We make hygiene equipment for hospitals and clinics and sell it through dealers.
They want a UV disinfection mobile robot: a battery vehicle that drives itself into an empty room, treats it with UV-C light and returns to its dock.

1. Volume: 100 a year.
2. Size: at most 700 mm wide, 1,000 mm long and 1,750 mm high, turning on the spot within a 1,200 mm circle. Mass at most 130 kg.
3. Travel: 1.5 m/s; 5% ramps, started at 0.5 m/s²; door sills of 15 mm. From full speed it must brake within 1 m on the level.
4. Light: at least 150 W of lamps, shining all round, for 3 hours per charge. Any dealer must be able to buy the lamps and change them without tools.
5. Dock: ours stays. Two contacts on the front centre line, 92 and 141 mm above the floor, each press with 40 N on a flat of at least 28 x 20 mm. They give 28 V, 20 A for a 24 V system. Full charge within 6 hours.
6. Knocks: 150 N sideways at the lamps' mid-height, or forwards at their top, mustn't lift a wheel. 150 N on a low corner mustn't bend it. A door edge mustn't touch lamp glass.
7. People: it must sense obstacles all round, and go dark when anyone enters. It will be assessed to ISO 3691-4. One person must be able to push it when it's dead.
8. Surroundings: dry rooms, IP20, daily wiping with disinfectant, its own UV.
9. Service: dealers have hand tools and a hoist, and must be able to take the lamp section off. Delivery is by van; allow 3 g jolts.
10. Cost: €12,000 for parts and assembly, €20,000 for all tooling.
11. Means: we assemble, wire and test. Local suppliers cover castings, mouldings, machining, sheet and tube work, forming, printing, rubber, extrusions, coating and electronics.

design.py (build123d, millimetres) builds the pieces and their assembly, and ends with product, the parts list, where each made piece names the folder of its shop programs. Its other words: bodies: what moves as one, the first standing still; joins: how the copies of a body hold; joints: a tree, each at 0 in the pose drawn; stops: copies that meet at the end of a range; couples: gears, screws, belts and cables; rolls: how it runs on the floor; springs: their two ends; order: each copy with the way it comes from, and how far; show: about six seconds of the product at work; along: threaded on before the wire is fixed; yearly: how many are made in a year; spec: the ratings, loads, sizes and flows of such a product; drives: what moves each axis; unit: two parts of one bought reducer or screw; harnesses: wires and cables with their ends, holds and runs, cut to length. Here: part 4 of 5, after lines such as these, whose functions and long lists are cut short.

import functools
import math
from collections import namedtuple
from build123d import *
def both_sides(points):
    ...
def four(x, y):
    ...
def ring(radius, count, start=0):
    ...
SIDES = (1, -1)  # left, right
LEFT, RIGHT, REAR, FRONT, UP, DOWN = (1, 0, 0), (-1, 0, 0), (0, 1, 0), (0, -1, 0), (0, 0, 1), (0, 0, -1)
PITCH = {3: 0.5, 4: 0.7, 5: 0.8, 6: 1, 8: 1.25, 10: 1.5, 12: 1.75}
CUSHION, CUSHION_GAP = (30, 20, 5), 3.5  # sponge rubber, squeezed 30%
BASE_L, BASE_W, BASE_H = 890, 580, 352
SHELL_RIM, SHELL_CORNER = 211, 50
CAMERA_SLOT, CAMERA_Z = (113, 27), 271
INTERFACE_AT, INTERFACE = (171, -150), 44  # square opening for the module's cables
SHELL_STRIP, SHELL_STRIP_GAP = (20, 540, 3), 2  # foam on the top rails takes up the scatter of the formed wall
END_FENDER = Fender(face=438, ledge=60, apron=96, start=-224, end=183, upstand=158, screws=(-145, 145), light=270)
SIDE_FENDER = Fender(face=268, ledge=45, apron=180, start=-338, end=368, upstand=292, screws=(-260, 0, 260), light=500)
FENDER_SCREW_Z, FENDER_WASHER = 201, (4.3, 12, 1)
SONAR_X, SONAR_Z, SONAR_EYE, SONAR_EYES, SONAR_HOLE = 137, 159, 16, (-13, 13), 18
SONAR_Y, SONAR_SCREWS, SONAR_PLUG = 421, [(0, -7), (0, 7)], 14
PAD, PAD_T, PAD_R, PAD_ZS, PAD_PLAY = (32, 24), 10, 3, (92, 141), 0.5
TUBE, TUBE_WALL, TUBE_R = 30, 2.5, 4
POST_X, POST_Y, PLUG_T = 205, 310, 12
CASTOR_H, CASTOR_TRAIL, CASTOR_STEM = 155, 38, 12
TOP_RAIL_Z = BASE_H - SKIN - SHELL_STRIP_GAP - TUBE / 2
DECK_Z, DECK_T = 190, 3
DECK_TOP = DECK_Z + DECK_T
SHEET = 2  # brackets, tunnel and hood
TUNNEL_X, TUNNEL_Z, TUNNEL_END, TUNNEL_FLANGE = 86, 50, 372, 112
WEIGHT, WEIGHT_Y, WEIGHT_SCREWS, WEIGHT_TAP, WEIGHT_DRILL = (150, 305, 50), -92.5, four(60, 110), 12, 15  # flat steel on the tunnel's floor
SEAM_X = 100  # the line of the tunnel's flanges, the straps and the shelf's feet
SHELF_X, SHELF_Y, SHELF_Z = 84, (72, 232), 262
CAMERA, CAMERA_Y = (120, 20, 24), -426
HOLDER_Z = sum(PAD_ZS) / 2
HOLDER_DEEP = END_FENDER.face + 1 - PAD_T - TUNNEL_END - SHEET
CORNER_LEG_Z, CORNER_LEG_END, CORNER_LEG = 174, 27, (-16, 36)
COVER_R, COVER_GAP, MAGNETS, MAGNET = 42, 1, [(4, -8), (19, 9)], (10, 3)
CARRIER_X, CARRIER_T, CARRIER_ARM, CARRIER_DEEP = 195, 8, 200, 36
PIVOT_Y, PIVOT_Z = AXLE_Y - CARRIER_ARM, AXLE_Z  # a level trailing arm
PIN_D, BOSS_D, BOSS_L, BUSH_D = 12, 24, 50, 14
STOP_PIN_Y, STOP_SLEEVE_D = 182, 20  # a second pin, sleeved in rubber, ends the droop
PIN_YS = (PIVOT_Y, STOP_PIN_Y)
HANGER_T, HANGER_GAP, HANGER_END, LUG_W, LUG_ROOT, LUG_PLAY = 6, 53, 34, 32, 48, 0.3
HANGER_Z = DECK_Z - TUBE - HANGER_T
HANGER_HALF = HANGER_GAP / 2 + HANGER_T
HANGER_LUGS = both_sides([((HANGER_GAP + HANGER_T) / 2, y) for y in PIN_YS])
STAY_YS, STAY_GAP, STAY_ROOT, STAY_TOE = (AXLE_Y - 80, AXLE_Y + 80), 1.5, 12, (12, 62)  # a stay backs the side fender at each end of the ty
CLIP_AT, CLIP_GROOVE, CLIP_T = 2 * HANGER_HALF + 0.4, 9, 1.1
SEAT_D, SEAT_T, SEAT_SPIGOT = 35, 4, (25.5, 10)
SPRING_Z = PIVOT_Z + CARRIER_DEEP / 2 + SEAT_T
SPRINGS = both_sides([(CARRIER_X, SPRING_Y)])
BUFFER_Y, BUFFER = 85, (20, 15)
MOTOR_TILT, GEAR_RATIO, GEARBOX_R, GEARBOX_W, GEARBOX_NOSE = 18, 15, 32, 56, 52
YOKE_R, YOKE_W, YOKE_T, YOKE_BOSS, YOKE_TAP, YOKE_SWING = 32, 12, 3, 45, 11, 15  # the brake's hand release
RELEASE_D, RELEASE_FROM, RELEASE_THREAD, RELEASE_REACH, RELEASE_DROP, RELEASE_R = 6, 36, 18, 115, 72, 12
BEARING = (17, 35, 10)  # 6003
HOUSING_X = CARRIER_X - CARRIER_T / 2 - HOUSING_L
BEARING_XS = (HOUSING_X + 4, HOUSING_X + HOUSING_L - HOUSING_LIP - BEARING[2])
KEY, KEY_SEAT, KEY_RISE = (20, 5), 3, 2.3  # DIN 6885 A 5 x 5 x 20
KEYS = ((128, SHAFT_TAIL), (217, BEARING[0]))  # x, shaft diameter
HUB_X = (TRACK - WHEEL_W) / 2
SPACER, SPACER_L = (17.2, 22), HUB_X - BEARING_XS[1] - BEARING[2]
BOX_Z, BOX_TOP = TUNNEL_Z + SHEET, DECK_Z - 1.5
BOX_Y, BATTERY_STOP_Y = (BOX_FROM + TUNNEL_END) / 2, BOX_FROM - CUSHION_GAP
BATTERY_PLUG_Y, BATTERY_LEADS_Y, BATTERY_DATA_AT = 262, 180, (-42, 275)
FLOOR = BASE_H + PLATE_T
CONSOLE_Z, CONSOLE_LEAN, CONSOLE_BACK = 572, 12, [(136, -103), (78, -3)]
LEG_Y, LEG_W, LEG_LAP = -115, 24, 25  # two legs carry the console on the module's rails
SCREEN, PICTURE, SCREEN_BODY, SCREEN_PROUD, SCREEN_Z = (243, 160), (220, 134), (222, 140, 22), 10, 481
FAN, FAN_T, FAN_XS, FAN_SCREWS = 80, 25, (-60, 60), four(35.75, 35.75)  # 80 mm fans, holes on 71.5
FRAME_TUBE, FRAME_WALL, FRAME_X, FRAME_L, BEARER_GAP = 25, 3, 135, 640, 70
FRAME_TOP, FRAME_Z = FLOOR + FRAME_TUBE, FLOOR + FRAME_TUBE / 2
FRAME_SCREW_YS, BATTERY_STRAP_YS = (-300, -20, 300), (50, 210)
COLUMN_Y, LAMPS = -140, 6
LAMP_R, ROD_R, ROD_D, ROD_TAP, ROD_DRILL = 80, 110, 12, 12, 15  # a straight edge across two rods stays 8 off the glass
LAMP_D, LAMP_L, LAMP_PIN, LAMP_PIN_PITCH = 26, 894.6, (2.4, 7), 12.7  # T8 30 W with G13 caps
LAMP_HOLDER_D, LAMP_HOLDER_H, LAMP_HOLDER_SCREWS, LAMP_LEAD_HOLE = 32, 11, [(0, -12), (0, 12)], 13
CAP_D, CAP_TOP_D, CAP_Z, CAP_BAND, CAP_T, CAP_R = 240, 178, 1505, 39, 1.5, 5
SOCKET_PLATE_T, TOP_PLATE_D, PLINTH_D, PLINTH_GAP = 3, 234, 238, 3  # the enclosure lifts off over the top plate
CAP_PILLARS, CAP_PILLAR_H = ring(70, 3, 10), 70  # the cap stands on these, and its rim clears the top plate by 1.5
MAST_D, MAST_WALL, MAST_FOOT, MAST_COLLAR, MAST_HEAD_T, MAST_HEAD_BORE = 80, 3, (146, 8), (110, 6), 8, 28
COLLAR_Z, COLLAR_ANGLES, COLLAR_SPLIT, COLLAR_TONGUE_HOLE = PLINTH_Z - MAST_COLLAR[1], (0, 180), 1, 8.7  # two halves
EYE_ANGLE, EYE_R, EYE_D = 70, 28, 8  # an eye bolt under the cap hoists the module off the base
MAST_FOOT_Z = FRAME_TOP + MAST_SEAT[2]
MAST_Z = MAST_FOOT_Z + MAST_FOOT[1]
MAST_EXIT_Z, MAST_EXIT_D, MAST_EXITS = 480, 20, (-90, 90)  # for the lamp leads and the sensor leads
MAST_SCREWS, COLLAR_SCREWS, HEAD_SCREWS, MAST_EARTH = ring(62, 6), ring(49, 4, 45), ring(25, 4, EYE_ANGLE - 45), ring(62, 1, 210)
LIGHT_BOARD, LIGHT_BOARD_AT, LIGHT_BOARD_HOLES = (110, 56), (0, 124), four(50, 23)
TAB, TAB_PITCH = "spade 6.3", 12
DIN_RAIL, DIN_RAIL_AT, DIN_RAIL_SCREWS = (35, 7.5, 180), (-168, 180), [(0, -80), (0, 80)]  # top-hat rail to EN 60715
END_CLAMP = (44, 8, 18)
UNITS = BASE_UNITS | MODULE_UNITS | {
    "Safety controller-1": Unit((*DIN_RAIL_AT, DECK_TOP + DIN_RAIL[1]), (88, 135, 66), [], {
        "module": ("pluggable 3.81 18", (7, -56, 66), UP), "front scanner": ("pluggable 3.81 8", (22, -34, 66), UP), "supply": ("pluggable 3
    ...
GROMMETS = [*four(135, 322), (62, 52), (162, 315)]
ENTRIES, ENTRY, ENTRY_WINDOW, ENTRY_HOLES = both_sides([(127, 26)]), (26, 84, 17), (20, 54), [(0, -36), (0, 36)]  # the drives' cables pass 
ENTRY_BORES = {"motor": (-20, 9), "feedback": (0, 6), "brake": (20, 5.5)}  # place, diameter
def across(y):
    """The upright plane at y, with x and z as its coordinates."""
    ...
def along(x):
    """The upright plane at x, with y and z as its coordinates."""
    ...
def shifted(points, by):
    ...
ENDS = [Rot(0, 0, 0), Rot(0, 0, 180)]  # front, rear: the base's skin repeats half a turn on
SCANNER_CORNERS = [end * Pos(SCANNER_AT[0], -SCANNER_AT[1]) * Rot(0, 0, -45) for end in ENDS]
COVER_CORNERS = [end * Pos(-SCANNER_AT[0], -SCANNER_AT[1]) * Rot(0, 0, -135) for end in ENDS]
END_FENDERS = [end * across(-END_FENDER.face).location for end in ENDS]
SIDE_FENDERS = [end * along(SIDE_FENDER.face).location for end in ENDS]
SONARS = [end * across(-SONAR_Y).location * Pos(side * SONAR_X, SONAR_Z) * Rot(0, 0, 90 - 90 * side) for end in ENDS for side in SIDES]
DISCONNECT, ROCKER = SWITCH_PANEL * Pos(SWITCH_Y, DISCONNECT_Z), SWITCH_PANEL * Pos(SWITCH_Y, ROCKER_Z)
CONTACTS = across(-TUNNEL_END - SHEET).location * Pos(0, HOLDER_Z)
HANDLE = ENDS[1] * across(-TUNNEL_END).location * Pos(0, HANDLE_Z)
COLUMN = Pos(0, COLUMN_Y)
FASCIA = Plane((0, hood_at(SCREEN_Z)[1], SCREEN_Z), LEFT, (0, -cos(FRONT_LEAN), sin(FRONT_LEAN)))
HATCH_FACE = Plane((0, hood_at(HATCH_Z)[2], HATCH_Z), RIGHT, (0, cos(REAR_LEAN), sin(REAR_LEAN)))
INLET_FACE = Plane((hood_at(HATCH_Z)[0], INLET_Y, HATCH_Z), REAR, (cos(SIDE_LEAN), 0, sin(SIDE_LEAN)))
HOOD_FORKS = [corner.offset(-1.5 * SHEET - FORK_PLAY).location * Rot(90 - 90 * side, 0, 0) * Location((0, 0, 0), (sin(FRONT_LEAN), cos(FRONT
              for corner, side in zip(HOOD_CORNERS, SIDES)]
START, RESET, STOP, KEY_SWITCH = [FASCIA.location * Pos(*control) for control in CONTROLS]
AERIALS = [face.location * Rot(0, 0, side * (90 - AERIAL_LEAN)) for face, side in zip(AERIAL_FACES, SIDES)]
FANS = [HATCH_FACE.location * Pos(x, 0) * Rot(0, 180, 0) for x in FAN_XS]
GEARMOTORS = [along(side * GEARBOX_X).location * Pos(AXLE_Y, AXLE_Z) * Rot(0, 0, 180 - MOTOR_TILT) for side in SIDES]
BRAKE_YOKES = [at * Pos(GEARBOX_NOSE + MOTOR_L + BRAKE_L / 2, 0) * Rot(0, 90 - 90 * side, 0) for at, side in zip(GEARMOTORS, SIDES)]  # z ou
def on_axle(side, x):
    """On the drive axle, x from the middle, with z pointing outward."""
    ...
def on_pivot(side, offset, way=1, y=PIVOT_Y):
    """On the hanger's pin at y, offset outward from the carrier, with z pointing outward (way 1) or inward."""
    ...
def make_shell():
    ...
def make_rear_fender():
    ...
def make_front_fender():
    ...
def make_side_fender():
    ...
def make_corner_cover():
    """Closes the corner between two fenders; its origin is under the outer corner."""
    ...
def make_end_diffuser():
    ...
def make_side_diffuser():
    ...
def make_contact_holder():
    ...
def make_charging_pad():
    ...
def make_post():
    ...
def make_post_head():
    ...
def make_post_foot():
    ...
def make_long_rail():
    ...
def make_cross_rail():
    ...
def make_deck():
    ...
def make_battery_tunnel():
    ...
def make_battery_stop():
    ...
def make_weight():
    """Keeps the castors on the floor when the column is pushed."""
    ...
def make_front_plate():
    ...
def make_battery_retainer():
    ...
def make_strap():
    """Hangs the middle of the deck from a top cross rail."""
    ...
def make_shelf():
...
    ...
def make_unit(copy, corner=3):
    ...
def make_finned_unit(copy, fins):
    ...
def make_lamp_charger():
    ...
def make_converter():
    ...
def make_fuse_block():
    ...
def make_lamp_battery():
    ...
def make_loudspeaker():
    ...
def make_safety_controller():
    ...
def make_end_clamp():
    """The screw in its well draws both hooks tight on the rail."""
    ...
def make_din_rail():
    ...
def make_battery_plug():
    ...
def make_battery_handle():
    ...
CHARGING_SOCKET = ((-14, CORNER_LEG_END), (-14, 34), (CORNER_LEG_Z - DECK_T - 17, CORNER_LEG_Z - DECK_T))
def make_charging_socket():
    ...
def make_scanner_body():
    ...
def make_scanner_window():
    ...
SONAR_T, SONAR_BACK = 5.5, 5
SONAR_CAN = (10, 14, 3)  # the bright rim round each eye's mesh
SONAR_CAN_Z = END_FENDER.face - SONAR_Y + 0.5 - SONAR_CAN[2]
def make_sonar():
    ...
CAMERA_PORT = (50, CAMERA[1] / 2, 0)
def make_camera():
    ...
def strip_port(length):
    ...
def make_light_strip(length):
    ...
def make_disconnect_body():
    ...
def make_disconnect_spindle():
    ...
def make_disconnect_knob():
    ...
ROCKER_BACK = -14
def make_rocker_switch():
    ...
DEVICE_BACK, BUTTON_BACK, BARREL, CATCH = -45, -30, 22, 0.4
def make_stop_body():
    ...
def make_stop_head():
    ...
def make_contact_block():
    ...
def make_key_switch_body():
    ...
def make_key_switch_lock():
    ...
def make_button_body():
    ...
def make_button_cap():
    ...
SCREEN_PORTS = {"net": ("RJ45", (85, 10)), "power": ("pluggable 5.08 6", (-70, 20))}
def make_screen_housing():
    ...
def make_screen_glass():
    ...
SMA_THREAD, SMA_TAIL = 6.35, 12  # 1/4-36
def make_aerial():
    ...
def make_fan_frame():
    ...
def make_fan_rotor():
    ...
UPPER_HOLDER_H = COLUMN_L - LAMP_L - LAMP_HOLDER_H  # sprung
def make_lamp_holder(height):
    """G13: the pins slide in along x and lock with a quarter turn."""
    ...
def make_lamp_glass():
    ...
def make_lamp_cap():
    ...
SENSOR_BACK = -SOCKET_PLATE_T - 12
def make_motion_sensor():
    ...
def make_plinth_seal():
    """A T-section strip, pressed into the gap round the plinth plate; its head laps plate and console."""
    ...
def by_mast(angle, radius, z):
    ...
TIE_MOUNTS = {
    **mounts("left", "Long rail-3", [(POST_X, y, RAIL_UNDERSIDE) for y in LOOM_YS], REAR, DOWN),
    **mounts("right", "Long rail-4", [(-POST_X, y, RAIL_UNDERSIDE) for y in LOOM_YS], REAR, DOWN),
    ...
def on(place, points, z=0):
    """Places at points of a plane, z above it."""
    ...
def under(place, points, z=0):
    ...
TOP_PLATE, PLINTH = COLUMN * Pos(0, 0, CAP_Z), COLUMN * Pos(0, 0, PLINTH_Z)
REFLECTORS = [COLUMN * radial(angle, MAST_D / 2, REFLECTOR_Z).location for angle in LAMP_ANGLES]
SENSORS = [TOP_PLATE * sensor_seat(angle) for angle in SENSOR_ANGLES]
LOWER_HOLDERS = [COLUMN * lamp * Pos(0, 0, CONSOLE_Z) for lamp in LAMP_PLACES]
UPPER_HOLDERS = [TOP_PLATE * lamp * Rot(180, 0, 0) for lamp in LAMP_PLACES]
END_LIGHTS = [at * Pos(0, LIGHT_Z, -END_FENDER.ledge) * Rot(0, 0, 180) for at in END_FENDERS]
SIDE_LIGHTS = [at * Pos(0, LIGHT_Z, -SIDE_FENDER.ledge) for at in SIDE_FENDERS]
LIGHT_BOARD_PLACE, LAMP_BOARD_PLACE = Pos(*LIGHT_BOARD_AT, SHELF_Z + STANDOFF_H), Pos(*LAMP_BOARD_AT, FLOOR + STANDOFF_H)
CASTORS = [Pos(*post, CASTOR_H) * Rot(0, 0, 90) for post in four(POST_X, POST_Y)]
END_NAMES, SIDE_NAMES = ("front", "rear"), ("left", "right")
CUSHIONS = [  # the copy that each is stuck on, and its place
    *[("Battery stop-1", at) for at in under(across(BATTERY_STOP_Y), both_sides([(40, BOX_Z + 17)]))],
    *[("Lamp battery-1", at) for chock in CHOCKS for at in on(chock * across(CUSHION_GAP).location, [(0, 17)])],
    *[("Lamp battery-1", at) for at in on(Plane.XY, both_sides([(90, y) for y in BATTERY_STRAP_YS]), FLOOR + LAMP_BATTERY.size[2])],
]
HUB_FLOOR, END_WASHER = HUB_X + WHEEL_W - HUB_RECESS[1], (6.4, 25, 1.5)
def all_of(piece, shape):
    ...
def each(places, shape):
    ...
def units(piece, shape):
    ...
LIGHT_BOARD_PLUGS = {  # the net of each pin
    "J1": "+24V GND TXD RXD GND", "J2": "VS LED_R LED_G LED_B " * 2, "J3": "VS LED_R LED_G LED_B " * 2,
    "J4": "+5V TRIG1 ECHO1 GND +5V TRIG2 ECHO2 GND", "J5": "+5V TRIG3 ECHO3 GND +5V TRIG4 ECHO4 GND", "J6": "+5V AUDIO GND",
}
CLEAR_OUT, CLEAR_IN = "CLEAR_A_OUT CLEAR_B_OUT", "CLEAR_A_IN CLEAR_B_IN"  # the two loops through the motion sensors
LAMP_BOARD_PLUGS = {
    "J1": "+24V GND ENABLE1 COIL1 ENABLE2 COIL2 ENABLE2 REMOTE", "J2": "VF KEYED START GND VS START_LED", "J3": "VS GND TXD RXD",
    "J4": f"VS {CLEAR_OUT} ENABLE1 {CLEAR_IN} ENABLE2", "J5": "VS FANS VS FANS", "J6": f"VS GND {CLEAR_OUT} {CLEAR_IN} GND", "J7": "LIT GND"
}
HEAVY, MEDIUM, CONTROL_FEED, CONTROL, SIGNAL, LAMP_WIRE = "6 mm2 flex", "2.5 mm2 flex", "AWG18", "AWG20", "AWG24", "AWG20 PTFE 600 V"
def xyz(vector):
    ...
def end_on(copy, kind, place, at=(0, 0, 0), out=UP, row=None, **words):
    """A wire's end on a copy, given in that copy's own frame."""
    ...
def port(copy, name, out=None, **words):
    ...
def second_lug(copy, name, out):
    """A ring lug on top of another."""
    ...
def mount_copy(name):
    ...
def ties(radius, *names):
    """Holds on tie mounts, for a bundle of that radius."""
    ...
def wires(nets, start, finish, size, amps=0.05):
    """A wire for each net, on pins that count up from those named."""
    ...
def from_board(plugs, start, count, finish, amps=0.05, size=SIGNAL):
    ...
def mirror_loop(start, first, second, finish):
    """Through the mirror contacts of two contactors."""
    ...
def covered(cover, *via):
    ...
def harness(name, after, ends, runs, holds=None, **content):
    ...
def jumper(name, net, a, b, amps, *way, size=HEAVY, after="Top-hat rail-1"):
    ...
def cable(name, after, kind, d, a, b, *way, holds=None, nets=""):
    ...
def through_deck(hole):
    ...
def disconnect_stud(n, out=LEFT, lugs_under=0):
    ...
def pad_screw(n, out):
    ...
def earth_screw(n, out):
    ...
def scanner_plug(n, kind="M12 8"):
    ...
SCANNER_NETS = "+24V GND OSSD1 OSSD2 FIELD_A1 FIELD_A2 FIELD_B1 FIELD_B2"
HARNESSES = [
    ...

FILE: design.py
    harness("Dock leads", mount_copy("tunnel 3"), {
        "plus": pad_screw(1, FRONT), "minus": pad_screw(0, REAR), "fuses": port("Fuse block-1", "dock", after="Top-hat rail-1", pitch=TAB_PITCH),
        **{name: port("Charge diode-1", name, after="Top-hat rail-1") for name in ("anode", "cathode")},
    }, [
        ["plus", 67, "fork"], ["minus", 67, "fork"], ["fork", 170, "tunnel 1", 140, "tunnel 2", 140, "tunnel 3", 260, *through_deck(GROMMETS[4]), [75, 56, 250], "split"],
        ["split", 75, "fuses"], ["split", 90, "anode"], ["cathode", 100, "fuses"],
    ], ties(4.8, "tunnel") | {"fork": {"at": [0, -TUNNEL_END, HOLDER_Z], "along": REAR}, "split": {"at": [135, 64, 255], "along": LEFT}},
        wires=[*wires("DOCK", "plus.1", "anode.1", HEAVY, 20), *wires("CHARGE", "cathode.1", "fuses.1", HEAVY, 20), *wires("GND", "minus.1", "fuses.2", HEAVY, 20)]),
    harness("Socket leads", "Top-hat rail-1", {
        "socket": end_on("Charging socket-1", "lead", COVER_CORNERS[1], (CHARGING_SOCKET[0][0], 24, sum(CHARGING_SOCKET[2]) / 2), RIGHT), "fuses": port("Fuse block-1", "socket", pitch=TAB_PITCH),
    }, [["socket", 360, [160, 355, 160], *through_deck(GROMMETS[5]), [185, 250, 262], "fuses"]], wires=wires("CHARGE GND", "socket.1", "fuses.1", HEAVY, 20)),
    jumper("Charge bus lead", "CHARGE", port("Fuse block-1", "charge"), port("Charge diode-2", "anode"), 20, 115, [112, 150, 230], [118, 180, 250]),
    jumper("Battery charge lead", "+24V", port("Charge diode-2", "cathode"), disconnect_stud(0, REAR, 1), 20, 220, [122, 250, 270], [150, 335, 295]),
    cable("Front scanner cable", "Safety controller-1", "8x0.14 screened cable", 5.4, scanner_plug(1), port("Safety controller-1", "front scanner", keyed="coding pins"),
          145, [115, -312, 292], "scanner 1", 107, "scanner 2", 172, "scanner side 1", 132, "scanner side 2", 132, "scanner side 3", 135,
          holds=ties(2.8, "scanner", "scanner side"), nets=SCANNER_NETS),
    cable("Rear scanner cable", "Safety controller-1", "8x0.14 screened cable", 5.4, scanner_plug(2), port("Safety controller-1", "rear scanner", keyed="coding pins"), 98, nets=SCANNER_NETS),
    cable("Front scanner data cable", "Safety controller-1", "USB cable", 4, scanner_plug(1, "M8 4"), port("Computer-1", "front scanner"), 112),

    cable("Safety network cable", "Safety controller-1", "Cat6", 5, port("Access point-1", "safety"), port("Safety controller-1", "net"),
          105, "net 1", 143, "net 2", 140, "net side 1", 97, "net side 2", 90, holds=ties(2.6, "net", "net side")),
    cable("Computer network cable", "Safety controller-1", "Cat6", 5, port("Access point-1", "computer"), port("Computer-1", "net"), 150, [110, -150, 228]),
    cable("Drive data cable", "Safety controller-1", "USB cable", 4, port("Computer-1", "drives"), port("Motor controller-1", "usb"), 135, [-115, -135, 215]),
    cable("Camera cable", "@camera", "USB cable", 4, port("Computer-1", "camera"), end_on("Camera-1", "USB-C", Pos(0, CAMERA_Y, CAMERA_Z), CAMERA_PORT, REAR), 100),
]
BRAKE_WAYS = {"left": ([112, "brake 1", 140, "brake 2", 150], ties(2.8, "brake")), "right": ([87], {})}
for n, (name, side) in enumerate(zip(SIDE_NAMES, SIDES), 1):
    plugs = {use: end_on(f"Motor stator-{n}", kind, GEARMOTORS[n - 1], (TERMINAL_BOX[0], MOTOR_SOCKET_Y, z), RIGHT, UP) for use, (kind, z) in MOTOR_SOCKETS.items()}
    entry = {use: {"entry": {"by": f"Cable entry-{n}", "at": [*shifted([(0, y)], ENTRIES[n - 1])[0], DECK_TOP + ENTRY[2] / 2], "along": UP}} for use, (y, _) in ENTRY_BORES.items()}
    brake_way, brake_ties = BRAKE_WAYS[name]
    HARNESSES += [
        harness(f"{name.title()} motor cable", "Top-hat rail-1", {"motor": plugs["motor"], "drive": port("Motor controller-1", f"{name} motor")},
                [covered("braid", "motor", 105, "entry", 220, [side * 95, -20, 285], "drive")], entry["motor"], wires=wires("U V W", "motor.1", "drive.1", "2.5 mm2 flex", 11)),
        cable(f"{name.title()} feedback cable", "Top-hat rail-1", "10x0.14 screened robot cable", 5.9, plugs["feedback"], port("Motor controller-1", f"{name} feedback"),
              135, "entry", 235, [side * 100, -60, 275], holds=entry["feedback"], nets="+5V GND HALL1 HALL2 HALL3 A B INDEX TEMP1 TEMP2"),
        cable(f"{name.title()} brake cable", "@shelf", "8x0.14 screened robot cable", 5.4, plugs["brake"], port("Safety controller-1", f"{name} brake", keyed="coding pins"),
              155, "entry", *brake_way, holds=entry["brake"] | brake_ties, nets="+5V GND A2 B2 BRAKE+ BRAKE- RELEASE_OUT RELEASE_IN"),
    ]


def board_plugs(board, *references):
    return {reference: {"board": board, "ref": reference, "keyed": "length of the branch"} for reference in references}


def strip_plug(copy, place, length):
    return end_on(copy, "JST ZH 4", place, strip_port(length), LEFT)


def inline(kind, at, out, mate, **words):
    """One half of a plug pair."""
    return {"by": kind, "at": at, "out": out, "row": xyz(port_plane(at, out).x_dir), "mates": mate, **words}


SONAR_ENDS = ["sonar 1", "sonar 3", "sonar 4", "sonar 2"]  # as the board counts them
FASCIA_PLUG, EARTH_PLUG, FAN_PLUG = (180, -270, 425), (-135, 298, 425), (135, 296, 438)  # behind the hatches
STOP_PLUG, NET_PLUG, *AERIAL_PLUGS = [xyz(Vector(*INTERFACE_AT, FLOOR) + at) for at in ((-7, 8, 12), (10.4, -11, 39), (23, 4, 45), (23, 20, 45))]  # where the module parts from the base
HARNESSES.append(harness("Base loom", "@contacts", {
    **board_plugs("Light board-1", *LIGHT_BOARD_PLUGS),
    **{name: end_on(f"Sonar-{n}", "JST PH 4", sonar, (SONAR_PLUG, 0, -SONAR_BACK), DOWN) for n, (name, sonar) in enumerate(zip(SONAR_ENDS, SONARS), 1)},
    **{f"{name} strip": strip_plug(f"End light strip-{n}", END_LIGHTS[n - 1], END_FENDER.light) for n, name in enumerate(END_NAMES, 1)},
    **{f"{name} strip": strip_plug(f"Side light strip-{n}", SIDE_LIGHTS[n - 1], SIDE_FENDER.light) for n, name in enumerate(SIDE_NAMES, 1)},
    "fuses": port("Fuse block-1", "fused", pitch=TAB_PITCH), "converter": port("Converter-1", "power"), "computer": port("Computer-1", "power"), "serial": port("Computer-1", "serial"),
    "radio": port("Access point-1", "power"), "safety": port("Safety controller-1", "supply"), "coil 1": port("Contactor-1", "coil"), "coil 2": port("Contactor-2", "coil"),
    "gyro": port("Inertial sensor-1", "data"), "battery": port("Battery pack-1", "data"), "speaker": port("Loudspeaker-1", "sound"),
    "outlet": port("Fuse block-1", "module", pitch=TAB_PITCH), "charger": port("Lamp charger-1", "supply", after="@mast"),
    "rocker": end_on("Rocker switch-1", "spade 4.8", ROCKER, (0, 0, ROCKER_BACK), DOWN, REAR, pitch=8),
    "pilot": end_on("Charging socket-1", "spade 2.8", COVER_CORNERS[1], (CHARGING_SOCKET[0][0], 0, sum(CHARGING_SOCKET[2]) / 2), RIGHT),
    "drives": port("Motor controller-1", "control"), "scanner": scanner_plug(2, "M8 4"), "scans": port("Computer-1", "rear scanner"),
}, [
    *[covered("braid", f"{name} 1", 145, f"{name} 2", 145, f"{name} 3", 140, f"{name} 4", 120, f"{name} 5", 165, f"cross {n}") for n, name in enumerate(SIDE_NAMES, 1)],
    covered("braid", "cross 1", 145, "cross 2"), covered("braid", "left 4", 175, "shelf 1"), covered("braid", "right 4", 175, "shelf 2"),
    ["shelf 1", 55, "J1"], ["shelf 1", 36, "J2"], ["shelf 1", 45, "J4"], ["shelf 2", 36, "J3"], ["shelf 2", 45, "J5"], ["shelf 2", 60, "J6"], ["shelf 2", 125, [-68, 178, 285], "speaker"],
    *[covered("sleeve", start, 115, [*four(178, 290)[n - 1], 290], f"post {n}", 195, *through_deck(GROMMETS[n - 1])[::-1], f"sonar {n}") for n, start in enumerate(("left 1", "left 5", "right 1", "right 5"), 1)],
    ["left 1", 170, "computer"], ["left 1", 110, "radio"], ["left 3", 90, "converter"], covered("twisted", "left 3", 265, [100, -35, 305], "coil 1"), ["left 4", 115, "fuses"],
    ["left 4", 120, "outlet"], covered("sleeve", "left 2", 290, [180, -165, 298], [158, -163, 325], [158, -163, 375], [185, -180, 440], "charger"),
    ["left 5", 180, "left strip"], ["post 2", 225, *through_deck(GROMMETS[1])[::-1], [150, 375, 162], "pilot"],
    ["post 2", 80, [182, 345, 208], "rocker"], ["post 2", 160, [150, 345, 215], [158, 372, 228], "rear strip"],
    ["right 1", 170, "serial"], ["right 2", 145, "gyro"], covered("twisted", "right 3", 245, [-110, -35, 305], "coil 2"), ["right 5", 125, "safety"],
    ["right 1", 180, "right strip"], ["post 3", 160, [-150, -345, 215], [-165, -372, 228], "front strip"], ["cross 2", 140, "battery"],
    covered("sleeve", "right 2", 205, "drives"), ["right 5", 105, "scanner"], ["right 1", 175, [-170, -290, 290], "scans"],
], ties(5, "left") | ties(4, "right", "cross", "shelf") | ties(2.5, "post"), wires=[
    *wires("FUSED", "fuses.1", "rocker.1", CONTROL_FEED, 4.7), *wires("ON", "rocker.2", "converter.1", CONTROL_FEED, 4.7), *wires("GND", "fuses.2", "converter.2", CONTROL_FEED, 4.7),
    *[wire for pin, load, amps in ((3, "computer", 1), (5, "radio", 0.2), (7, "safety", 1.7), (11, "drives", 0.15)) for wire in wires("+24V GND", f"converter.{pin}", f"{load}.1", CONTROL, amps)],
    *mirror_loop("safety.7", "coil 1", "coil 2", "safety.8"), *wires("STO1 STO2 QUICK_STOP STO_GND", "safety.9", "drives.3", SIGNAL), *wires("PILOT", "pilot.1", "safety.13", SIGNAL),
    *wires("+24V GND", "converter.9", "J1.1", "AWG22", 0.6), *wires("K1+ K1-", "safety.3", "coil 1.1", SIGNAL, 0.13), *wires("K2+ K2-", "safety.5", "coil 2.1", SIGNAL, 0.13),
    *wires("+5V GND GYRO_TX GYRO_RX", "serial.1", "gyro.1", SIGNAL), *from_board(LIGHT_BOARD_PLUGS, "J1.3", 3, "serial.5"),
    *wires("PACK_TX", "serial.8", "battery.3", SIGNAL), *wires("PACK_RX", "serial.9", "battery.2", SIGNAL), *wires("GND", "serial.10", "battery.5", SIGNAL),  # D-sub 9 to TIA-574
    *[wire for start, name in (("J2.1", "left"), ("J2.5", "rear"), ("J3.1", "right"), ("J3.5", "front")) for wire in from_board(LIGHT_BOARD_PLUGS, start, 4, f"{name} strip.1", 0.17, "AWG26")],
    *[wire for n, start in enumerate(("J4.1", "J4.5", "J5.1", "J5.5"), 1) for wire in from_board(LIGHT_BOARD_PLUGS, start, 4, f"sonar {n}.1", size="AWG26")],
    *from_board(LIGHT_BOARD_PLUGS, "J6.1", 3, "speaker.1", 0.4, "AWG26"), *wires("CHARGE GND", "outlet.1", "charger.1", "AWG14 silicone", 12),
], cables=[{"kind": "USB cable", "d": 4, "from": "scanner", "to": "scans"}]))

STOP_NETS, RESET_NETS = "STOP1_OUT STOP2_OUT STOP1_IN STOP2_IN", "RESET_OUT RESET_IN RESET_LAMP+ RESET_LAMP-"
SCREEN_ENDS = {name: end_on("Screen housing-1", kind, FASCIA.location, (*at, -SCREEN_BODY[2]), DOWN) for name, (kind, at) in SCREEN_PORTS.items()}
HARNESSES += [
    cable("Stop cable", "@shelf", "18x0.14 cable", 6.8, inline("Micro-Fit 2x9", STOP_PLUG, DOWN, "Module loom.base"), port("Safety controller-1", "module"),
          85, "stop rail", 450, [0, 60, 325], holds=ties(3.5, "stop rail"), nets=f"{STOP_NETS} {RESET_NETS} MIRROR_OUT {LAMP_BOARD_PLUGS['J4']} MIRROR_IN"),
    cable("Module network cable", "Safety controller-1", "Cat6", 5, port("Access point-1", "screen"), inline("RJ45", NET_PLUG, DOWN, "Screen network cable.a"),
          150, "riser 1", 42, holds=ties(2.6, "riser 1")),
    cable("Screen network cable", "@console", "Cat6", 5, inline("RJ45", NET_PLUG, UP, "Module network cable.b"), SCREEN_ENDS["net"], 250, [140, -165, 456], [80, -220, 470]),
    harness("Aerial cables", "Safety controller-1", {
        **{f"{name} port": port("Access point-1", f"{name} aerial") for name in SIDE_NAMES},
        **{name: inline("SMA", at, DOWN, f"{name.title()} aerial lead.a", keyed="both are alike") for name, at in zip(SIDE_NAMES, AERIAL_PLUGS)},
    }, [[f"{name} port", 160, "riser 2", 63, [x - 13, y - 5, FLOOR], name] for name, (x, y, _) in zip(SIDE_NAMES, AERIAL_PLUGS)],  # the slack bows away from the plate's edge
        ties(2.5, "riser 2"), cables=[{"kind": "coax", "d": 2.8, "from": f"{name} port", "to": name} for name in SIDE_NAMES]),
    *[cable(f"{name.title()} aerial lead", "@console", "coax", 2.8, inline("SMA", AERIAL_PLUGS[n - 1], UP, f"Aerial cables.{name}", keyed="both are alike"),
            end_on(f"Aerial-{n}", "SMA", AERIALS[n - 1], (0, 0, -SMA_TAIL), DOWN), *way)
      for n, (name, way) in enumerate(zip(SIDE_NAMES, ([215, [150, -165, 440], [100, -240, 470]], [385, [150, -150, 445], [0, -230, 470]])), 1)],
    jumper("Lamp contactor link", "LAMP_LINK", port("Contactor-3", "out", REAR), port("Contactor-4", "in", FRONT), 10, 72, size=MEDIUM, after="@mast"),
    jumper("Lamp precharge feed", "LAMP_LINK", second_lug("Contactor-4", "in", REAR), port("Precharge resistor-2", "front"), 1.2, 62, size=MEDIUM, after="@mast"),
    harness("Inverter feed", "@mast", {
        "battery": port("Lamp battery-1", "power"), "feed": port("Contactor-3", "in"),
        "plus": port("Contactor-4", "out", REAR), "inverter": port("Inverter-1", "supply"), "resistor": port("Precharge resistor-2", "rear"),
    }, [["battery", 165, [-100, -120, 425], "feed"], ["plus", 90, "inverter"], ["battery", 155, [-110, -58, 422], [-160, -15, 412], "inverter"], ["plus", 85, "resistor"]], wires=[
        *wires("LAMP_BATTERY", "battery.1", "feed.1", MEDIUM, 10), *wires("+24V", "plus.1", "inverter.1", MEDIUM, 10),
        *wires("GND", "battery.2", "inverter.2", MEDIUM, 10), *wires("+24V", "plus.1", "resistor.1", MEDIUM, 1.2),
    ]),
    harness("Lamp charge leads", mount_copy("charge"), {"charger": port("Lamp charger-1", "battery"), "battery": port("Lamp battery-1", "charge")},
            [covered("sleeve", "charger", 165, [120, -210, 440], "charge", 150, "battery")], ties(4, "charge"), wires=wires("LAMP_CHARGE GND", "charger.1", "battery.1", MEDIUM, 10)),
    jumper("Mast earth", "PE", earth_screw(1, FRONT), end_on("Mast foot-1", "ring M4", COLUMN, (*MAST_EARTH[0], MAST_Z), RIGHT, UP), 0, 90, size=MEDIUM, after="@mast"),
    jumper("Plate earth", "PE", earth_screw(2, LEFT), inline("Powerpole 1", EARTH_PLUG, DOWN, "Hood earth.b"), 0, 85, size=MEDIUM, after="@mast"),
    jumper("Hood earth", "PE", end_on("Hood-1", "ring M4", HATCH_FACE.location, (*HOOD_EARTH[0], -SHEET), REAR, DOWN),
           inline("Powerpole 1", EARTH_PLUG, UP, "Plate earth.b", after="@hood"), 0, 100, size=MEDIUM, after="Earth stud-1"),
    jumper("Console earth", "PE", end_on("Console-1", "ring M4", Pos(*CONSOLE_EARTH[0], FLOOR + SHEET), out=RIGHT, row=UP), earth_screw(3, FRONT) | {"after": "@console"}, 0, 84, [-165, -345, 372],
           size=MEDIUM, after="Earth stud-2"),
    harness("Mains loom", "@mast", {
        "inverter": port("Inverter-1", "mains"), "earth": earth_screw(0, REAR),
        **{f"ballast {n}": port(f"Ballast-{n}", "mains", keyed="all three are alike") for n in (1, 2, 3)},
    }, [covered("grey sleeve", "inverter", 165, [-150, -30, 435], "mains 1", 62, "mains 2", 125, "ballast 1"), ["ballast 1", 50, "ballast 2", 50, "ballast 3"], ["mains 2", 95, "earth"]], ties(3, "mains"), wires=[
        *[wire for a, b in (("inverter", "ballast 1"), ("ballast 1", "ballast 2"), ("ballast 2", "ballast 3")) for wire in wires("L N PE", f"{a}.1", f"{b}.1", "0.75 mm2", 0.9)],
        *wires("PE", "inverter.3", "earth.1", "0.75 mm2", 0),  # shared pins take twin ferrules
    ]),
    harness("Module loom", "@mast", {
        **board_plugs("Lamp board-1", "J1", "J2", "J3", "J4", "J7"), "base": inline("Micro-Fit 2x9", STOP_PLUG, UP, "Stop cable.a"),
        "fascia": inline("Micro-Fit 2x7", FASCIA_PLUG, REAR, "Fascia loom.plug"), "battery": port("Lamp battery-1", "control"), "screen": SCREEN_ENDS["power"],
        "coil 1": port("Contactor-3", "coil", keyed="label"), "coil 2": port("Contactor-4", "coil", keyed="label"), "remote": port("Inverter-1", "remote"),
        **{f"ballast {n}": port(f"Ballast-{n}", "lit", keyed="all three are alike") for n in (1, 2, 3)},
    }, [
        ["J1", 94, "frame 2"], ["J2", 90, "frame 2"], ["J3", 150, "frame 2"], ["J4", 130, "frame 2"], ["frame 2", 130, "base"], ["frame 2", 95, "battery"],
        ["J7", 150, "frame 2"], ["frame 1", 47, "ballasts"], ["ballasts", 50, "ballast 1"], ["ballasts", 64, "ballast 2"], ["ballasts", 90, "ballast 3"],
        covered("braid", "frame 2", 145, "frame 1", 100, "fascia"), covered("sleeve", "frame 1", 320, [20, -270, 480], "screen"),
        covered("braid", "frame 2", 98, [112, -38, 392], "lane 1", 145, "lane 2", 72, "contactors"),
        ["contactors", 95, "remote"], covered("sleeve", "contactors", 120, [-155, -75, 392], [-157, -103, 391], [-168, -115, 390], "coil 2"),
        covered("twisted", "contactors", 210, [-154, -75, 382], [-154, -160, 382], [-165, -200, 385], "coil 1"),
    ], ties(5, "frame 2") | ties(4, "frame 1") | ties(3, "lane", "contactors") | ties(1.5, "ballasts"), wires=[
        *from_board(LAMP_BOARD_PLUGS, "J1.1", 2, "battery.1", 1, "AWG22"), *wires("GAUGE_TX GAUGE_RX", "battery.3", "screen.5", SIGNAL),
        *[wire for net, a, b in (("LIT", "J7.1", "ballast 1.1"), ("LIT1", "ballast 1.2", "ballast 2.1"), ("LIT2", "ballast 2.2", "ballast 3.1"), ("GND", "ballast 3.2", "J7.2"))
          for wire in wires(net, a, b, SIGNAL)],
        *[wire for pin, load in ((3, "coil 1"), (5, "coil 2"), (7, "remote")) for wire in from_board(LAMP_BOARD_PLUGS, f"J1.{pin}", 2, f"{load}.1", 0.13)],
        *from_board(LAMP_BOARD_PLUGS, "J2.1", 2, "fascia.9", 1), *from_board(LAMP_BOARD_PLUGS, "J2.3", 4, "fascia.11"), *from_board(LAMP_BOARD_PLUGS, "J3.1", 4, "screen.1", 0.45),
        *wires(f"{STOP_NETS} {RESET_NETS}", "fascia.1", "base.1", SIGNAL), *from_board(LAMP_BOARD_PLUGS, "J4.1", 7, "base.10", 0.27), *mirror_loop("base.9", "coil 1", "coil 2", "base.17"),
    ]),
    harness("Fascia loom", mount_copy("fascia 3"), {  # wired on the bench, with the console upside down
        "plug": inline("Micro-Fit 2x7", FASCIA_PLUG, FRONT, "Module loom.fascia", after="@console"),
        "stop": end_on("Stop contacts-1", "ferrule", STOP, (0, 0, DEVICE_BACK), DOWN, pitch=6), "key": end_on("Key switch contacts-1", "ferrule", KEY_SWITCH, (0, 0, DEVICE_BACK), DOWN, pitch=6),
        "start": end_on("Button body-1", "spade 2.8", START, (0, 0, BUTTON_BACK), DOWN, pitch=5), "reset": end_on("Button body-2", "spade 2.8", RESET, (0, 0, BUTTON_BACK), DOWN, pitch=5),
    }, [
        ["stop", 135, "fascia 1"], ["key", 110, "fascia 1"], covered("braid", "fascia 1", 114, "fascia 2", 114, "fascia 3", 145, "plug"), ["fascia 3", 120, "start"], ["fascia 3", 95, "reset"],
    ], ties(3, "fascia"), wires=[
        *wires(STOP_NETS, "stop.1", "plug.1", SIGNAL), *wires(RESET_NETS, "reset.1", "plug.5", SIGNAL),
        *wires("VF KEYED", "key.1", "plug.9", SIGNAL, 1), *wires("START GND VS START_LED", "start.1", "plug.11", SIGNAL),
    ]),
    harness("Fan cable", "@mast", board_plugs("Lamp board-1", "J5") | {"plug": inline("Micro-Fit 2x2", FAN_PLUG, FRONT, "Fan leads.plug")},  # its loop lets the plug come out with the hatch
            [["J5", 110, "frame 3", 88, "frame 4"], covered("sleeve", "frame 4", 230, [165, 285, 395], [190, 245, 415], [160, 225, 435], "plug")], ties(2, "frame 3", "frame 4"),
            wires=from_board(LAMP_BOARD_PLUGS, "J5.1", 4, "plug.1", 0.1)),
    harness("Fan leads", mount_copy("hatch"), {
        "plug": inline("Micro-Fit 2x2", FAN_PLUG, REAR, "Fan cable.plug", after="@hatch"),
        **{f"fan {n}": end_on(f"Fan frame-{n}", "lead", fan, (36, -25, FAN_T)) for n, fan in enumerate(FANS, 1)},
    }, [["plug", 60, "hatch"], ["hatch", 50, "fan 1"], ["hatch", 190, [100, 325, 366], [10, 325, 366], "fan 2"]], ties(2, "hatch"),
        wires=wires("VS FANS", "plug.1", "fan 1.1", SIGNAL, 0.1) + wires("VS FANS", "plug.3", "fan 2.1", SIGNAL, 0.1)),
]


def up_the_mast(angle):
    return [by_mast(angle, MAST_D / 2 - 2, MAST_EXIT_Z), by_mast(angle, 12, MAST_EXIT_Z + 60), by_mast(angle, 4, CAP_Z - 100)]


TUBES = range(1, LAMPS + 1)
SENSOR_ENDS, SENSOR_WIRE = [f"sensor {n + 1}" for n in range(len(SENSORS))], "AWG28 PTFE"
HARNESSES += [
    harness("Lamp loom", "@top", {
        **{f"ballast {n}": port(f"Ballast-{n}", "lamps", keyed="all three are alike", fitted_in_place=True) for n in (1, 2, 3)},
        **{f"{end.lower()} {n}": end_on(f"{end} holder-{n}", "spring", places[n - 1], out=DOWN, pitch=4) for end, places in (("Lower", LOWER_HOLDERS), ("Upper", UPPER_HOLDERS)) for n in TUBES},
    }, [
        ["ballast 1", 80, "foot 1"], ["ballast 2", 110, "foot 1"], ["ballast 3", 140, "foot 1"],
        covered("sleeve", "foot 1", 210, by_mast(-55, 60, 490), "plinth 1"), covered("sleeve", "foot 1", 210, by_mast(225, 60, 490), "plinth 2"),
        ["plinth 1", 60, "lower 1"], ["plinth 1", 135, "lower 2"], ["plinth 1", 70, "lower 6"], ["plinth 2", 70, "lower 3"], ["plinth 2", 60, "lower 4"], ["plinth 2", 135, "lower 5"],
        covered("sleeve", "foot 1", 1165, *up_the_mast(-90), "head"), *[["head", 65, f"top {n}", 45, f"upper {n}"] for n in TUBES],
    ], {"head": {"at": by_mast(-90, 3, CAP_Z + 10), "along": UP}} | ties(5, "foot 1") | ties(2.5, "plinth") | ties(1.5, "top"),
        wires=[wire for n in TUBES for k, end in enumerate(("lower", "upper"))
               for wire in wires([f"{end}{n}{pin}" for pin in "ab"], f"ballast {(n + 1) // 2}.{4 * ((n + 1) % 2) + 2 * k + 1}", f"{end} {n}.1", LAMP_WIRE, 0.37)]),
    harness("Sensor loom", "@top", {  # each loop runs through one contact of every sensor: motion, a dead sensor or a broken wire opens it. The screen ends on J6.7
        "J6": {"board": "Lamp board-1", "ref": "J6"}, "head": {"by": "strip", "at": by_mast(90, 5, CAP_Z + 14), "along": UP},
        **{f"sensor {n}": end_on(f"Motion sensor-{n}", "JST PH 6", sensor, (0, 0, SENSOR_BACK), DOWN, keyed="all six are alike") for n, sensor in enumerate(SENSORS, 1)},
    }, [["J6", 330, [130, 0, 450], [70, -65, 425], "foot 2", 1185, *up_the_mast(90), "head"], ["head", 15, "star"], *[["star", 92, end] for end in SENSOR_ENDS]],
        ties(2.4, "foot 2") | {"star": {"at": by_mast(90, 5, CAP_Z + 29), "along": UP}},
        cables=[{"kind": "6x0.14 screened PTFE cable", "d": 4.6, "from": "J6", "to": "head",
                 "cores": [[net, str(n), str(n), colour, 0.05] for n, (net, colour) in enumerate(zip(LAMP_BOARD_PLUGS["J6"].split(), ("red", "black", "white", "yellow", "grey", "violet")), 1)]}],
        wires=[
            *wires(f"VS GND {CLEAR_OUT}", "head.1", "sensor 1.1", SENSOR_WIRE), *wires(CLEAR_IN, f"{SENSOR_ENDS[-1]}.5", "head.5", SENSOR_WIRE),
            *[wire for n, (a, b) in enumerate(zip(SENSOR_ENDS, SENSOR_ENDS[1:]), 1)
              for wire in wires("VS GND", f"{a}.1", f"{b}.1", SENSOR_WIRE) + wires(f"CLEAR_A{n} CLEAR_B{n}", f"{a}.5", f"{b}.3", SENSOR_WIRE)],
        ]),
]


if __name__ == "__main__":
    posts = four(POST_X, POST_Y)
    lengthwise = Plane(z_dir=REAR, x_dir=UP, origin=(0, 0, 0)).location
    crosswise = Plane(z_dir=LEFT, x_dir=UP, origin=(0, 0, 0)).location
    bearings = [on_axle(side, x) for side in SIDES for x in BEARING_XS]
    lamps = [holder * Pos(0, 0, LAMP_HOLDER_H) for holder in LOWER_HOLDERS]
    behind_panel = Pos(0, 0, -SHEET) * Rot(180, 0, 0)
    controller = UNITS["Safety controller-1"]
    assembly = Compound(children=[
        Location() * make_deck(),  # Deck-1
        *each(on(Plane.XY, posts, (CASTOR_H + BASE_H) / 2), make_post()),  # Post
        *each(on(Plane.XY, posts, CASTOR_H), make_post_foot()),  # Post foot
        *each(on(Plane.XY, posts, BASE_H - PLUG_T), make_post_head()),  # Post head
        *each([Pos(side * POST_X, 0, z) * lengthwise * Rot(0, 0, side * 90) for z in (DECK_Z - TUBE / 2, TOP_RAIL_Z) for side in SIDES], make_long_rail()),  # Long rail
        *each([end * Pos(0, -POST_Y, TOP_RAIL_Z) * Plane.YZ.location for end in ENDS], make_cross_rail()),  # Cross rail
        *each([Pos(side * CARRIER_X, 0) for side in SIDES], make_drive_hanger()),  # Drive hanger
        *each([along(side * CARRIER_X + x).location * Pos(y, PIVOT_Z) for side in SIDES for x, y in HANGER_LUGS], make_hanger_lug()),  # Hanger lug
        *each([Pos(0, y) * end * across(0).location for end in ENDS for y in STAY_YS], make_fender_stay()),  # Fender stay
        Location() * make_battery_tunnel(),  # Battery tunnel-1
        Pos(0, BATTERY_STOP_Y, BOX_Z) * make_battery_stop(),  # Battery stop-1
        Pos(0, WEIGHT_Y, BOX_Z) * make_weight(),  # Weight-1
        *each([end * Pos(side * SEAM_X, 0) for end in ENDS for side in SIDES], make_strap()),  # Strap
        Location() * make_shelf(),  # Shelf-1
        ENDS[0] * make_front_plate(),  # Front plate-1
        ENDS[1] * make_battery_retainer(),  # Battery retainer-1
        *each(CASTORS, make_castor_head()),  # Castor head
        *each(CASTORS, make_castor_fork()),  # Castor fork
        *each([at * Plane.XZ.location * Pos(*CASTOR_AXLE) for at in CASTORS], make_castor_wheel()),  # Castor wheel
        *each([along(side * CARRIER_X).location for side in SIDES], make_drive_carrier()),  # Drive carrier
        *each([on_pivot(side, -BOSS_L / 2) for side in SIDES], make_pivot_boss()),  # Pivot boss
        *each([on_pivot(side, way * BOSS_L / 2, way) for side in SIDES for way in SIDES], make_pivot_bush()),  # Pivot bush
        *each([on_pivot(side, HANGER_HALF, -1, y) for side in SIDES for y in PIN_YS], make_pivot_pin()),  # Pivot pin
        *each([on_pivot(side, HANGER_HALF - CLIP_AT - 0.1, -1, y) for side in SIDES for y in PIN_YS], make_pivot_clip()),  # Pivot clip
        *each([on_pivot(side, -HANGER_GAP / 2, y=STOP_PIN_Y) for side in SIDES], make_ring(PIN_D - PIN_PLAY, STOP_SLEEVE_D, HANGER_GAP)),  # Stop sleeve
        *each(on(Plane.XY, SPRINGS, SPRING_Z - SEAT_T) + under(Plane.XY, SPRINGS, HANGER_Z), make_spring_seat()),  # Spring seat
        *each(on(Plane.XY, SPRINGS, SPRING_Z), make_drive_spring()),  # Drive spring
        *each(on(Plane.XY, both_sides([(CARRIER_X, BUFFER_Y)]), HANGER_Z), make_buffer()),  # Buffer
        *each([on_axle(side, HOUSING_X) for side in SIDES], make_bearing_housing()),  # Bearing housing
        *each(bearings, make_ring(BEARING[0], 22.8, BEARING[2])),  # Bearing inner ring
        *each(bearings, make_ring(23.2, *BEARING[1:])),  # Bearing outer ring
        *each([on_axle(side, 0) for side in SIDES], make_wheel_shaft()),  # Wheel shaft
        *each([on_axle(side, x) * Pos(d / 2 - KEY_SEAT, 0) * Rot(0, 90, 0) for side in SIDES for x, d in KEYS], make_key()),  # Key
        *each([on_axle(side, HUB_X - SPACER_L) for side in SIDES], make_wheel_spacer()),  # Wheel spacer
        *each([on_axle(side, HUB_X) for side in SIDES], make_wheel_hub()),  # Wheel hub
        *each([on_axle(side, HUB_X) for side in SIDES], make_drive_tyre()),  # Drive tyre
        *each([on_axle(side, HUB_FLOOR) for side in SIDES], make_ring(*END_WASHER)),  # End washer
        *each(GEARMOTORS, make_gearbox_case()),  # Gearbox case
        *each([at * Pos(0, 0, (way * (GEARBOX_W - SEAL_W) - SEAL_W) / 2) for at in GEARMOTORS for way in SIDES], make_gearbox_seal()),  # Gearbox seal
        *each(GEARMOTORS, make_gearbox_output()),  # Gearbox output
        *each(GEARMOTORS, make_motor_stator()),  # Motor stator
        *each(GEARMOTORS, make_motor_rotor()),  # Motor rotor
        *each(GEARMOTORS, make_motor_brake()),  # Motor brake
        *each(GEARMOTORS, make_motor_encoder()),  # Motor encoder
        *each(BRAKE_YOKES, make_brake_yoke()),  # Brake yoke
        *each(BRAKE_YOKES, make_release_rod()),  # Release rod
        *each([at * Pos(0, 0, YOKE_BOSS) for at in BRAKE_YOKES], make_nut(RELEASE_D, 10, 3)),  # Thin nut M6
        Location() * make_battery_box(),  # Battery box-1
        Location() * make_battery_lid(),  # Battery lid-1
        *units("Battery pack", make_unit("Battery pack-1")),  # Battery pack
        HANDLE * make_battery_handle(),  # Battery handle-1
        Pos(0, BATTERY_PLUG_Y, BOX_TOP) * make_battery_plug(),  # Battery plug-1
        *units("Breaker", make_unit("Breaker-1", 8)),  # Breaker
        *units("Fuse block", make_fuse_block()),  # Fuse block
        *units("Contactor", make_unit("Contactor-1", 8)),  # Contactor
        *units("Precharge resistor", make_unit("Precharge resistor-1", 1)),  # Precharge resistor
        *units("Charge diode", make_unit("Charge diode-1")),  # Charge diode
        *units("Motor controller", make_finned_unit("Motor controller-1", 9)),  # Motor controller
        *units("Computer", make_finned_unit("Computer-1", 19)),  # Computer
        *units("Converter", make_converter()),  # Converter
        *units("Access point", make_unit("Access point-1", 2)),  # Access point
        *units("Inertial sensor", make_unit("Inertial sensor-1")),  # Inertial sensor
        Pos(*DIN_RAIL_AT, DECK_TOP) * make_din_rail(),  # Top-hat rail-1
        *units("Safety controller", make_safety_controller()),  # Safety controller
        *each(on(Pos(controller.at), [(0, -side * (controller.size[1] + END_CLAMP[1]) / 2) for side in SIDES]), make_end_clamp()),  # End clamp
        *units("Loudspeaker", make_loudspeaker()),  # Loudspeaker
        LIGHT_BOARD_PLACE * make_light_board(),  # Light board-1
        Pos(*LIGHT_BOARD_AT, SHELF_Z) * make_radio_shield(),  # Radio shield-1
        *each(SCANNER_CORNERS, make_scanner_bracket()),  # Scanner bracket
        *each(SCANNER_CORNERS, make_scanner_guard()),  # Scanner guard
        *each(SCANNER_CORNERS, make_scanner_body()),  # Scanner body
        *each(SCANNER_CORNERS, make_scanner_window()),  # Scanner window
        *each(SONARS, make_sonar()),  # Sonar
        *each([at for sonar in SONARS for at in on(sonar, [(x, 0) for x in SONAR_EYES], SONAR_CAN_Z)], make_ring(*SONAR_CAN)),  # Sonar can
        Location() * make_camera_bracket(),  # Camera bracket-1
        Pos(0, CAMERA_Y, CAMERA_Z) * make_camera(),  # Camera-1
        CONTACTS * make_contact_holder(),  # Contact holder-1
        *each(on(CONTACTS, [(0, z - HOLDER_Z) for z in PAD_ZS], HOLDER_DEEP), make_charging_pad()),  # Charging pad
        *each(COVER_CORNERS, make_corner_bracket()),  # Corner bracket
        COVER_CORNERS[1] * make_charging_socket(),  # Charging socket-1
        COVER_CORNERS[1] * make_switch_bracket(),  # Switch bracket-1
        DISCONNECT * make_disconnect_body(),  # Disconnect body-1
        DISCONNECT * make_disconnect_spindle(),  # Disconnect spindle-1

        DISCONNECT * make_disconnect_knob(),  # Disconnect knob-1
        ROCKER * make_rocker_switch(),  # Rocker switch-1
        *each([end * Pos(SIDE_FENDER.face, END_FENDER.face) for end in ENDS[::-1]], make_corner_cover()),  # Corner cover
        *each([at for corner in COVER_CORNERS for at in on(corner, MAGNETS, CORNER_LEG_Z)], make_ring(0, *MAGNET)),  # Magnet
        END_FENDERS[0] * make_front_fender(),  # Front fender-1
        END_FENDERS[1] * make_rear_fender(),  # Rear fender-1
        *each(SIDE_FENDERS, make_side_fender()),  # Side fender
        *each(END_LIGHTS, make_light_strip(END_FENDER.light)),  # End light strip
        *each(SIDE_LIGHTS, make_light_strip(SIDE_FENDER.light)),  # Side light strip
        *each(END_LIGHTS, make_end_diffuser()),  # End diffuser
        *each(SIDE_LIGHTS, make_side_diffuser()),  # Side diffuser
        *each(on(Plane.XY, both_sides([(POST_X, 0)]), TOP_RAIL_Z + TUBE / 2), make_foam(SHELL_STRIP)),  # Shell strip
        Pos(0, 0, SHELL_RIM) * make_shell(),  # Shell-1
        Pos(0, 0, BASE_H) * make_adapter_plate(),  # Adapter plate-1
        *each([Pos(side * FRAME_X, 0, FRAME_Z) * lengthwise for side in SIDES], make_module_rail()),  # Module rail
        *each([COLUMN * Pos(0, side * BEARER_GAP, FRAME_Z) * crosswise for side in SIDES], make_mast_bearer()),  # Mast bearer
        COLUMN * Pos(0, 0, FRAME_TOP) * make_mast_seat(),  # Mast seat-1
        *units("Lamp battery", make_lamp_battery()),  # Lamp battery
        *each([Pos(0, y, FLOOR) for y in BATTERY_STRAP_YS], make_battery_strap()),  # Battery strap
        *each(CHOCKS, make_battery_chock()),  # Battery chock
        *each([at for _, at in CUSHIONS], make_foam(CUSHION)),  # Cushion
        *units("Lamp charger", make_lamp_charger()),  # Lamp charger
        *units("Inverter", make_finned_unit("Inverter-1", 5)),  # Inverter
        *units("Ballast", make_unit("Ballast-1", 1)),  # Ballast
        LAMP_BOARD_PLACE * make_lamp_board(),  # Lamp board-1
        COLUMN * Pos(0, 0, MAST_Z) * make_mast(),  # Mast-1
        COLUMN * Pos(0, 0, MAST_FOOT_Z) * make_mast_foot(),  # Mast foot-1
        *each([COLUMN * Pos(0, 0, COLLAR_Z) * Rot(0, 0, angle) for angle in COLLAR_ANGLES], make_mast_collar()),  # Mast collar
        TOP_PLATE * Pos(0, 0, -MAST_HEAD_T) * make_mast_head(),  # Mast head-1
        PLINTH * make_plinth_plate(),  # Plinth plate-1
        TOP_PLATE * make_top_plate(),  # Top plate-1
        TOP_PLATE * Rot(0, 0, EYE_ANGLE) * Pos(EYE_R, 0, SOCKET_PLATE_T) * make_eye_bolt(),  # Eye bolt-1
        *each(REFLECTORS, make_reflector()),  # Reflector
        *each(on(COLUMN, ring(ROD_R, LAMPS), CONSOLE_Z), make_guard_rod()),  # Guard rod
        *each(LOWER_HOLDERS, make_lamp_holder(LAMP_HOLDER_H)),  # Lower holder
        *each(UPPER_HOLDERS, make_lamp_holder(UPPER_HOLDER_H)),  # Upper holder
        *each(lamps, make_lamp_glass()),  # UV lamp
        *each([at for lamp in lamps for at in (lamp, lamp * Pos(0, 0, LAMP_L) * Rot(180, 0, 0))], make_lamp_cap()),  # Tube cap
        *each(SENSORS, make_motion_sensor()),  # Motion sensor
        *each(SENSORS, make_sensor_shade()),  # Sensor shade
        *each(on(TOP_PLATE, CAP_PILLARS, SOCKET_PLATE_T), make_cap_pillar()),  # Cap pillar
        TOP_PLATE * make_cap(),  # Cap-1
        Location() * make_hood(),  # Hood-1
        Location() * make_console(),  # Console-1
        *each([Pos(0, LEG_Y) * end for end in ENDS], make_console_leg()),  # Console leg
        *each(HOOD_FORKS, make_hood_fork()),  # Hood fork
        COLUMN * Pos(0, 0, CONSOLE_Z) * make_plinth_seal(),  # Plinth seal-1
        FASCIA.location * make_screen_housing(),  # Screen housing-1
        FASCIA.location * make_screen_glass(),  # Screen glass-1
        STOP * make_stop_body(),  # Stop body-1
        STOP * make_stop_head(),  # Stop head-1
        STOP * make_contact_block(),  # Stop contacts-1
        KEY_SWITCH * make_key_switch_body(),  # Key switch body-1
        KEY_SWITCH * make_key_switch_lock(),  # Key switch lock-1
        KEY_SWITCH * make_contact_block(),  # Key switch contacts-1
        *each([START, RESET], make_button_body()),  # Button body
        *each([START, RESET], make_button_cap()),  # Button cap
        *each([at * behind_panel for at in (START, RESET, STOP, KEY_SWITCH)], make_nut(BARREL, 26, 4)),  # Panel nut
        *each(AERIALS, make_aerial()),  # Aerial
        *each([at * behind_panel for at in AERIALS], make_nut(SMA_THREAD, 8, 2)),  # Aerial nut
        HATCH_FACE.location * make_service_hatch(),  # Service hatch-1
        INLET_FACE.location * make_inlet_hatch(),  # Inlet hatch-1
        *each(FANS, make_fan_frame()),  # Fan frame
        *each(FANS, make_fan_rotor()),  # Fan rotor
        *each(on(Plane.XY, GROMMETS, DECK_TOP) + [TOP_PLATE * Pos(0, 0, SOCKET_PLATE_T)], make_grommet()),  # Grommet
        Pos(0, BATTERY_LEADS_Y, BOX_TOP) * make_lid_grommet(),  # Lid grommet-1
        *each([COLUMN * radial(angle, MAST_D / 2, MAST_EXIT_Z).location for angle in MAST_EXITS], make_mast_grommet()),  # Mast grommet
        *each(on(Plane.XY, ENTRIES, DECK_TOP), make_cable_entry()),  # Cable entry
        *each([mount.location for _, mount in TIE_MOUNTS.values()], make_tie_mount()),  # Tie mount
        *all_of("Standoff", make_standoff()),  # Standoff
        *all_of("Clinch nut M3", make_clinch_nut(3)),  # Clinch nut M3
        *all_of("Clinch nut M4", make_clinch_nut(4)),  # Clinch nut M4
        *all_of("Clinch nut M5", make_clinch_nut(5)),  # Clinch nut M5
        *all_of("Rivet nut", make_rivet_nut()),  # Rivet nut
        *all_of("Lock nut M4", make_lock_nut()),  # Lock nut M4
        *all_of("Earth stud", make_ring(0, 4, 10)),  # Earth stud
        *all_of("Hood stud", make_ring(0, 4, 10)),  # Hood stud
        *all_of("Fender washer", make_ring(*FENDER_WASHER)),  # Fender washer
        *all_of("Button screw M3x4", make_button_screw(3, 4)),  # Button screw M3x4
        *all_of("Button screw M3x6", make_button_screw(3, 6)),  # Button screw M3x6
        *all_of("Button screw M3x8", make_button_screw(3, 8)),  # Button screw M3x8
        *all_of("Button screw M3x10", make_button_screw(3, 10)),  # Button screw M3x10
        *all_of("Button screw M4x6", make_button_screw(4, 6)),  # Button screw M4x6
        *all_of("Button screw M4x8", make_button_screw(4, 8)),  # Button screw M4x8
        *all_of("Button screw M4x10", make_button_screw(4, 10)),  # Button screw M4x10
        *all_of("Button screw M4x35", make_button_screw(4, 35)),  # Button screw M4x35
        *all_of("Button screw M5x8", make_button_screw(5, 8)),  # Button screw M5x8
        *all_of("Button screw M5x10", make_button_screw(5, 10)),  # Button screw M5x10
        *all_of("Button screw M5x12", make_button_screw(5, 12)),  # Button screw M5x12
        *all_of("Button screw M5x16", make_button_screw(5, 16)),  # Button screw M5x16
        *all_of("Button screw M6x16", make_button_screw(6, 16)),  # Button screw M6x16
        *all_of("Cap screw M3x20", make_cap_screw(3, 20)),  # Cap screw M3x20
        *all_of("Cap screw M5x55", make_cap_screw(5, 55)),  # Cap screw M5x55
        *all_of("Cap screw M8x16", make_cap_screw(8, 16)),  # Cap screw M8x16
        *all_of("Cap screw M10x20", make_cap_screw(10, 20)),  # Cap screw M10x20
    ])


# The product

WHITE, BLACK, ZINC = "white paint", "black paint", "zinc steel"
STEEL, GALVANISED, SHEET_ALUMINIUM, ALUMINIUM = "mild steel S235", "galvanised steel DX51D", "aluminium 5052-H32", "aluminium 6061-T6"
MADE = [
    (STEEL, BLACK, ["Deck", "Post", "Post foot", "Post head", "Long rail", "Cross rail", "Drive hanger", "Hanger lug", "Fender stay", "Drive carrier", "Pivot boss", "Spring seat",
                    "Scanner bracket", "Scanner guard", "Corner bracket", "Switch bracket", "Module rail", "Mast bearer", "Mast seat", "Weight"]),
    (GALVANISED, ZINC, ["Battery tunnel", "Battery stop", "Strap", "Shelf", "Front plate", "Battery retainer", "Radio shield", "Camera bracket", "Battery strap",
                        "Battery chock", "Battery box", "Battery lid"]),
    ("stainless steel 304", "stainless steel", ["Guard rod"]),  # cold-drawn bar
    ("steel C45", ZINC, ["Pivot pin", "Wheel spacer", "Wheel hub"]),
    (STEEL, ZINC, ["Release rod"]),
    ("alloy steel 42CrMo4", "blackened steel", ["Wheel shaft"]),
    ("spring steel", "blackened steel", ["Drive spring"]),
    ("rubber", "#2a62b8 rubber", ["Drive tyre"]),
    (ALUMINIUM, "aluminium", ["Bearing housing", "Mast", "Mast foot", "Mast collar", "Mast head", "Sensor shade"]),
    (ALUMINIUM, WHITE, ["Adapter plate"]),
    (SHEET_ALUMINIUM, WHITE, ["Hood", "Console", "Console leg", "Hood fork", "Service hatch", "Inlet hatch", "Plinth plate", "Top plate", "Cap"]),
    ("aluminium 1050-H14", "aluminium", ["Reflector"]),
    ("ABS", WHITE, ["Shell", "Front fender", "Rear fender", "Side fender"]),
    ("PA12", "black plastic", ["Corner cover", "Contact holder"]),
    ("PC", "#7fe6ff plastic", ["End diffuser", "Side diffuser"]),
    ("brass C360", "nickel", ["Charging pad"]),
    ("FR4", "green plastic", ["Light board", "Lamp board"]),
]


def bought(name, material, finish, grams, threads=(), **words):
    return {"bought": name, "material": material, "finish": finish, "grams": grams, **({"threads": list(threads)} if threads else {}), **words}


def male(d, start, end, pitch=None):
    return {"male": True, "d": d, "pitch": pitch or PITCH[d], "from": [0, 0, start], "to": [0, 0, end]}


def tapped(d, plane, points, depth, pitch=None):
    return [{"male": False, "d": d, "pitch": pitch or PITCH[d], "from": plane.from_local_coords(p), "to": plane.from_local_coords((*p, depth))} for p in points]


GEARMOTOR = "brushless gear motor 24 V 250 W 3450 rpm, right-angle gearbox 15:1 with hollow shaft, Hall sensors, two encoders, 24 V 8 W spring brake 0.6 N m with latching hand release"
CASTOR = "synthetic swivel castor 125 x 32, stem M12 x 15, ball bearings, 100 kg"
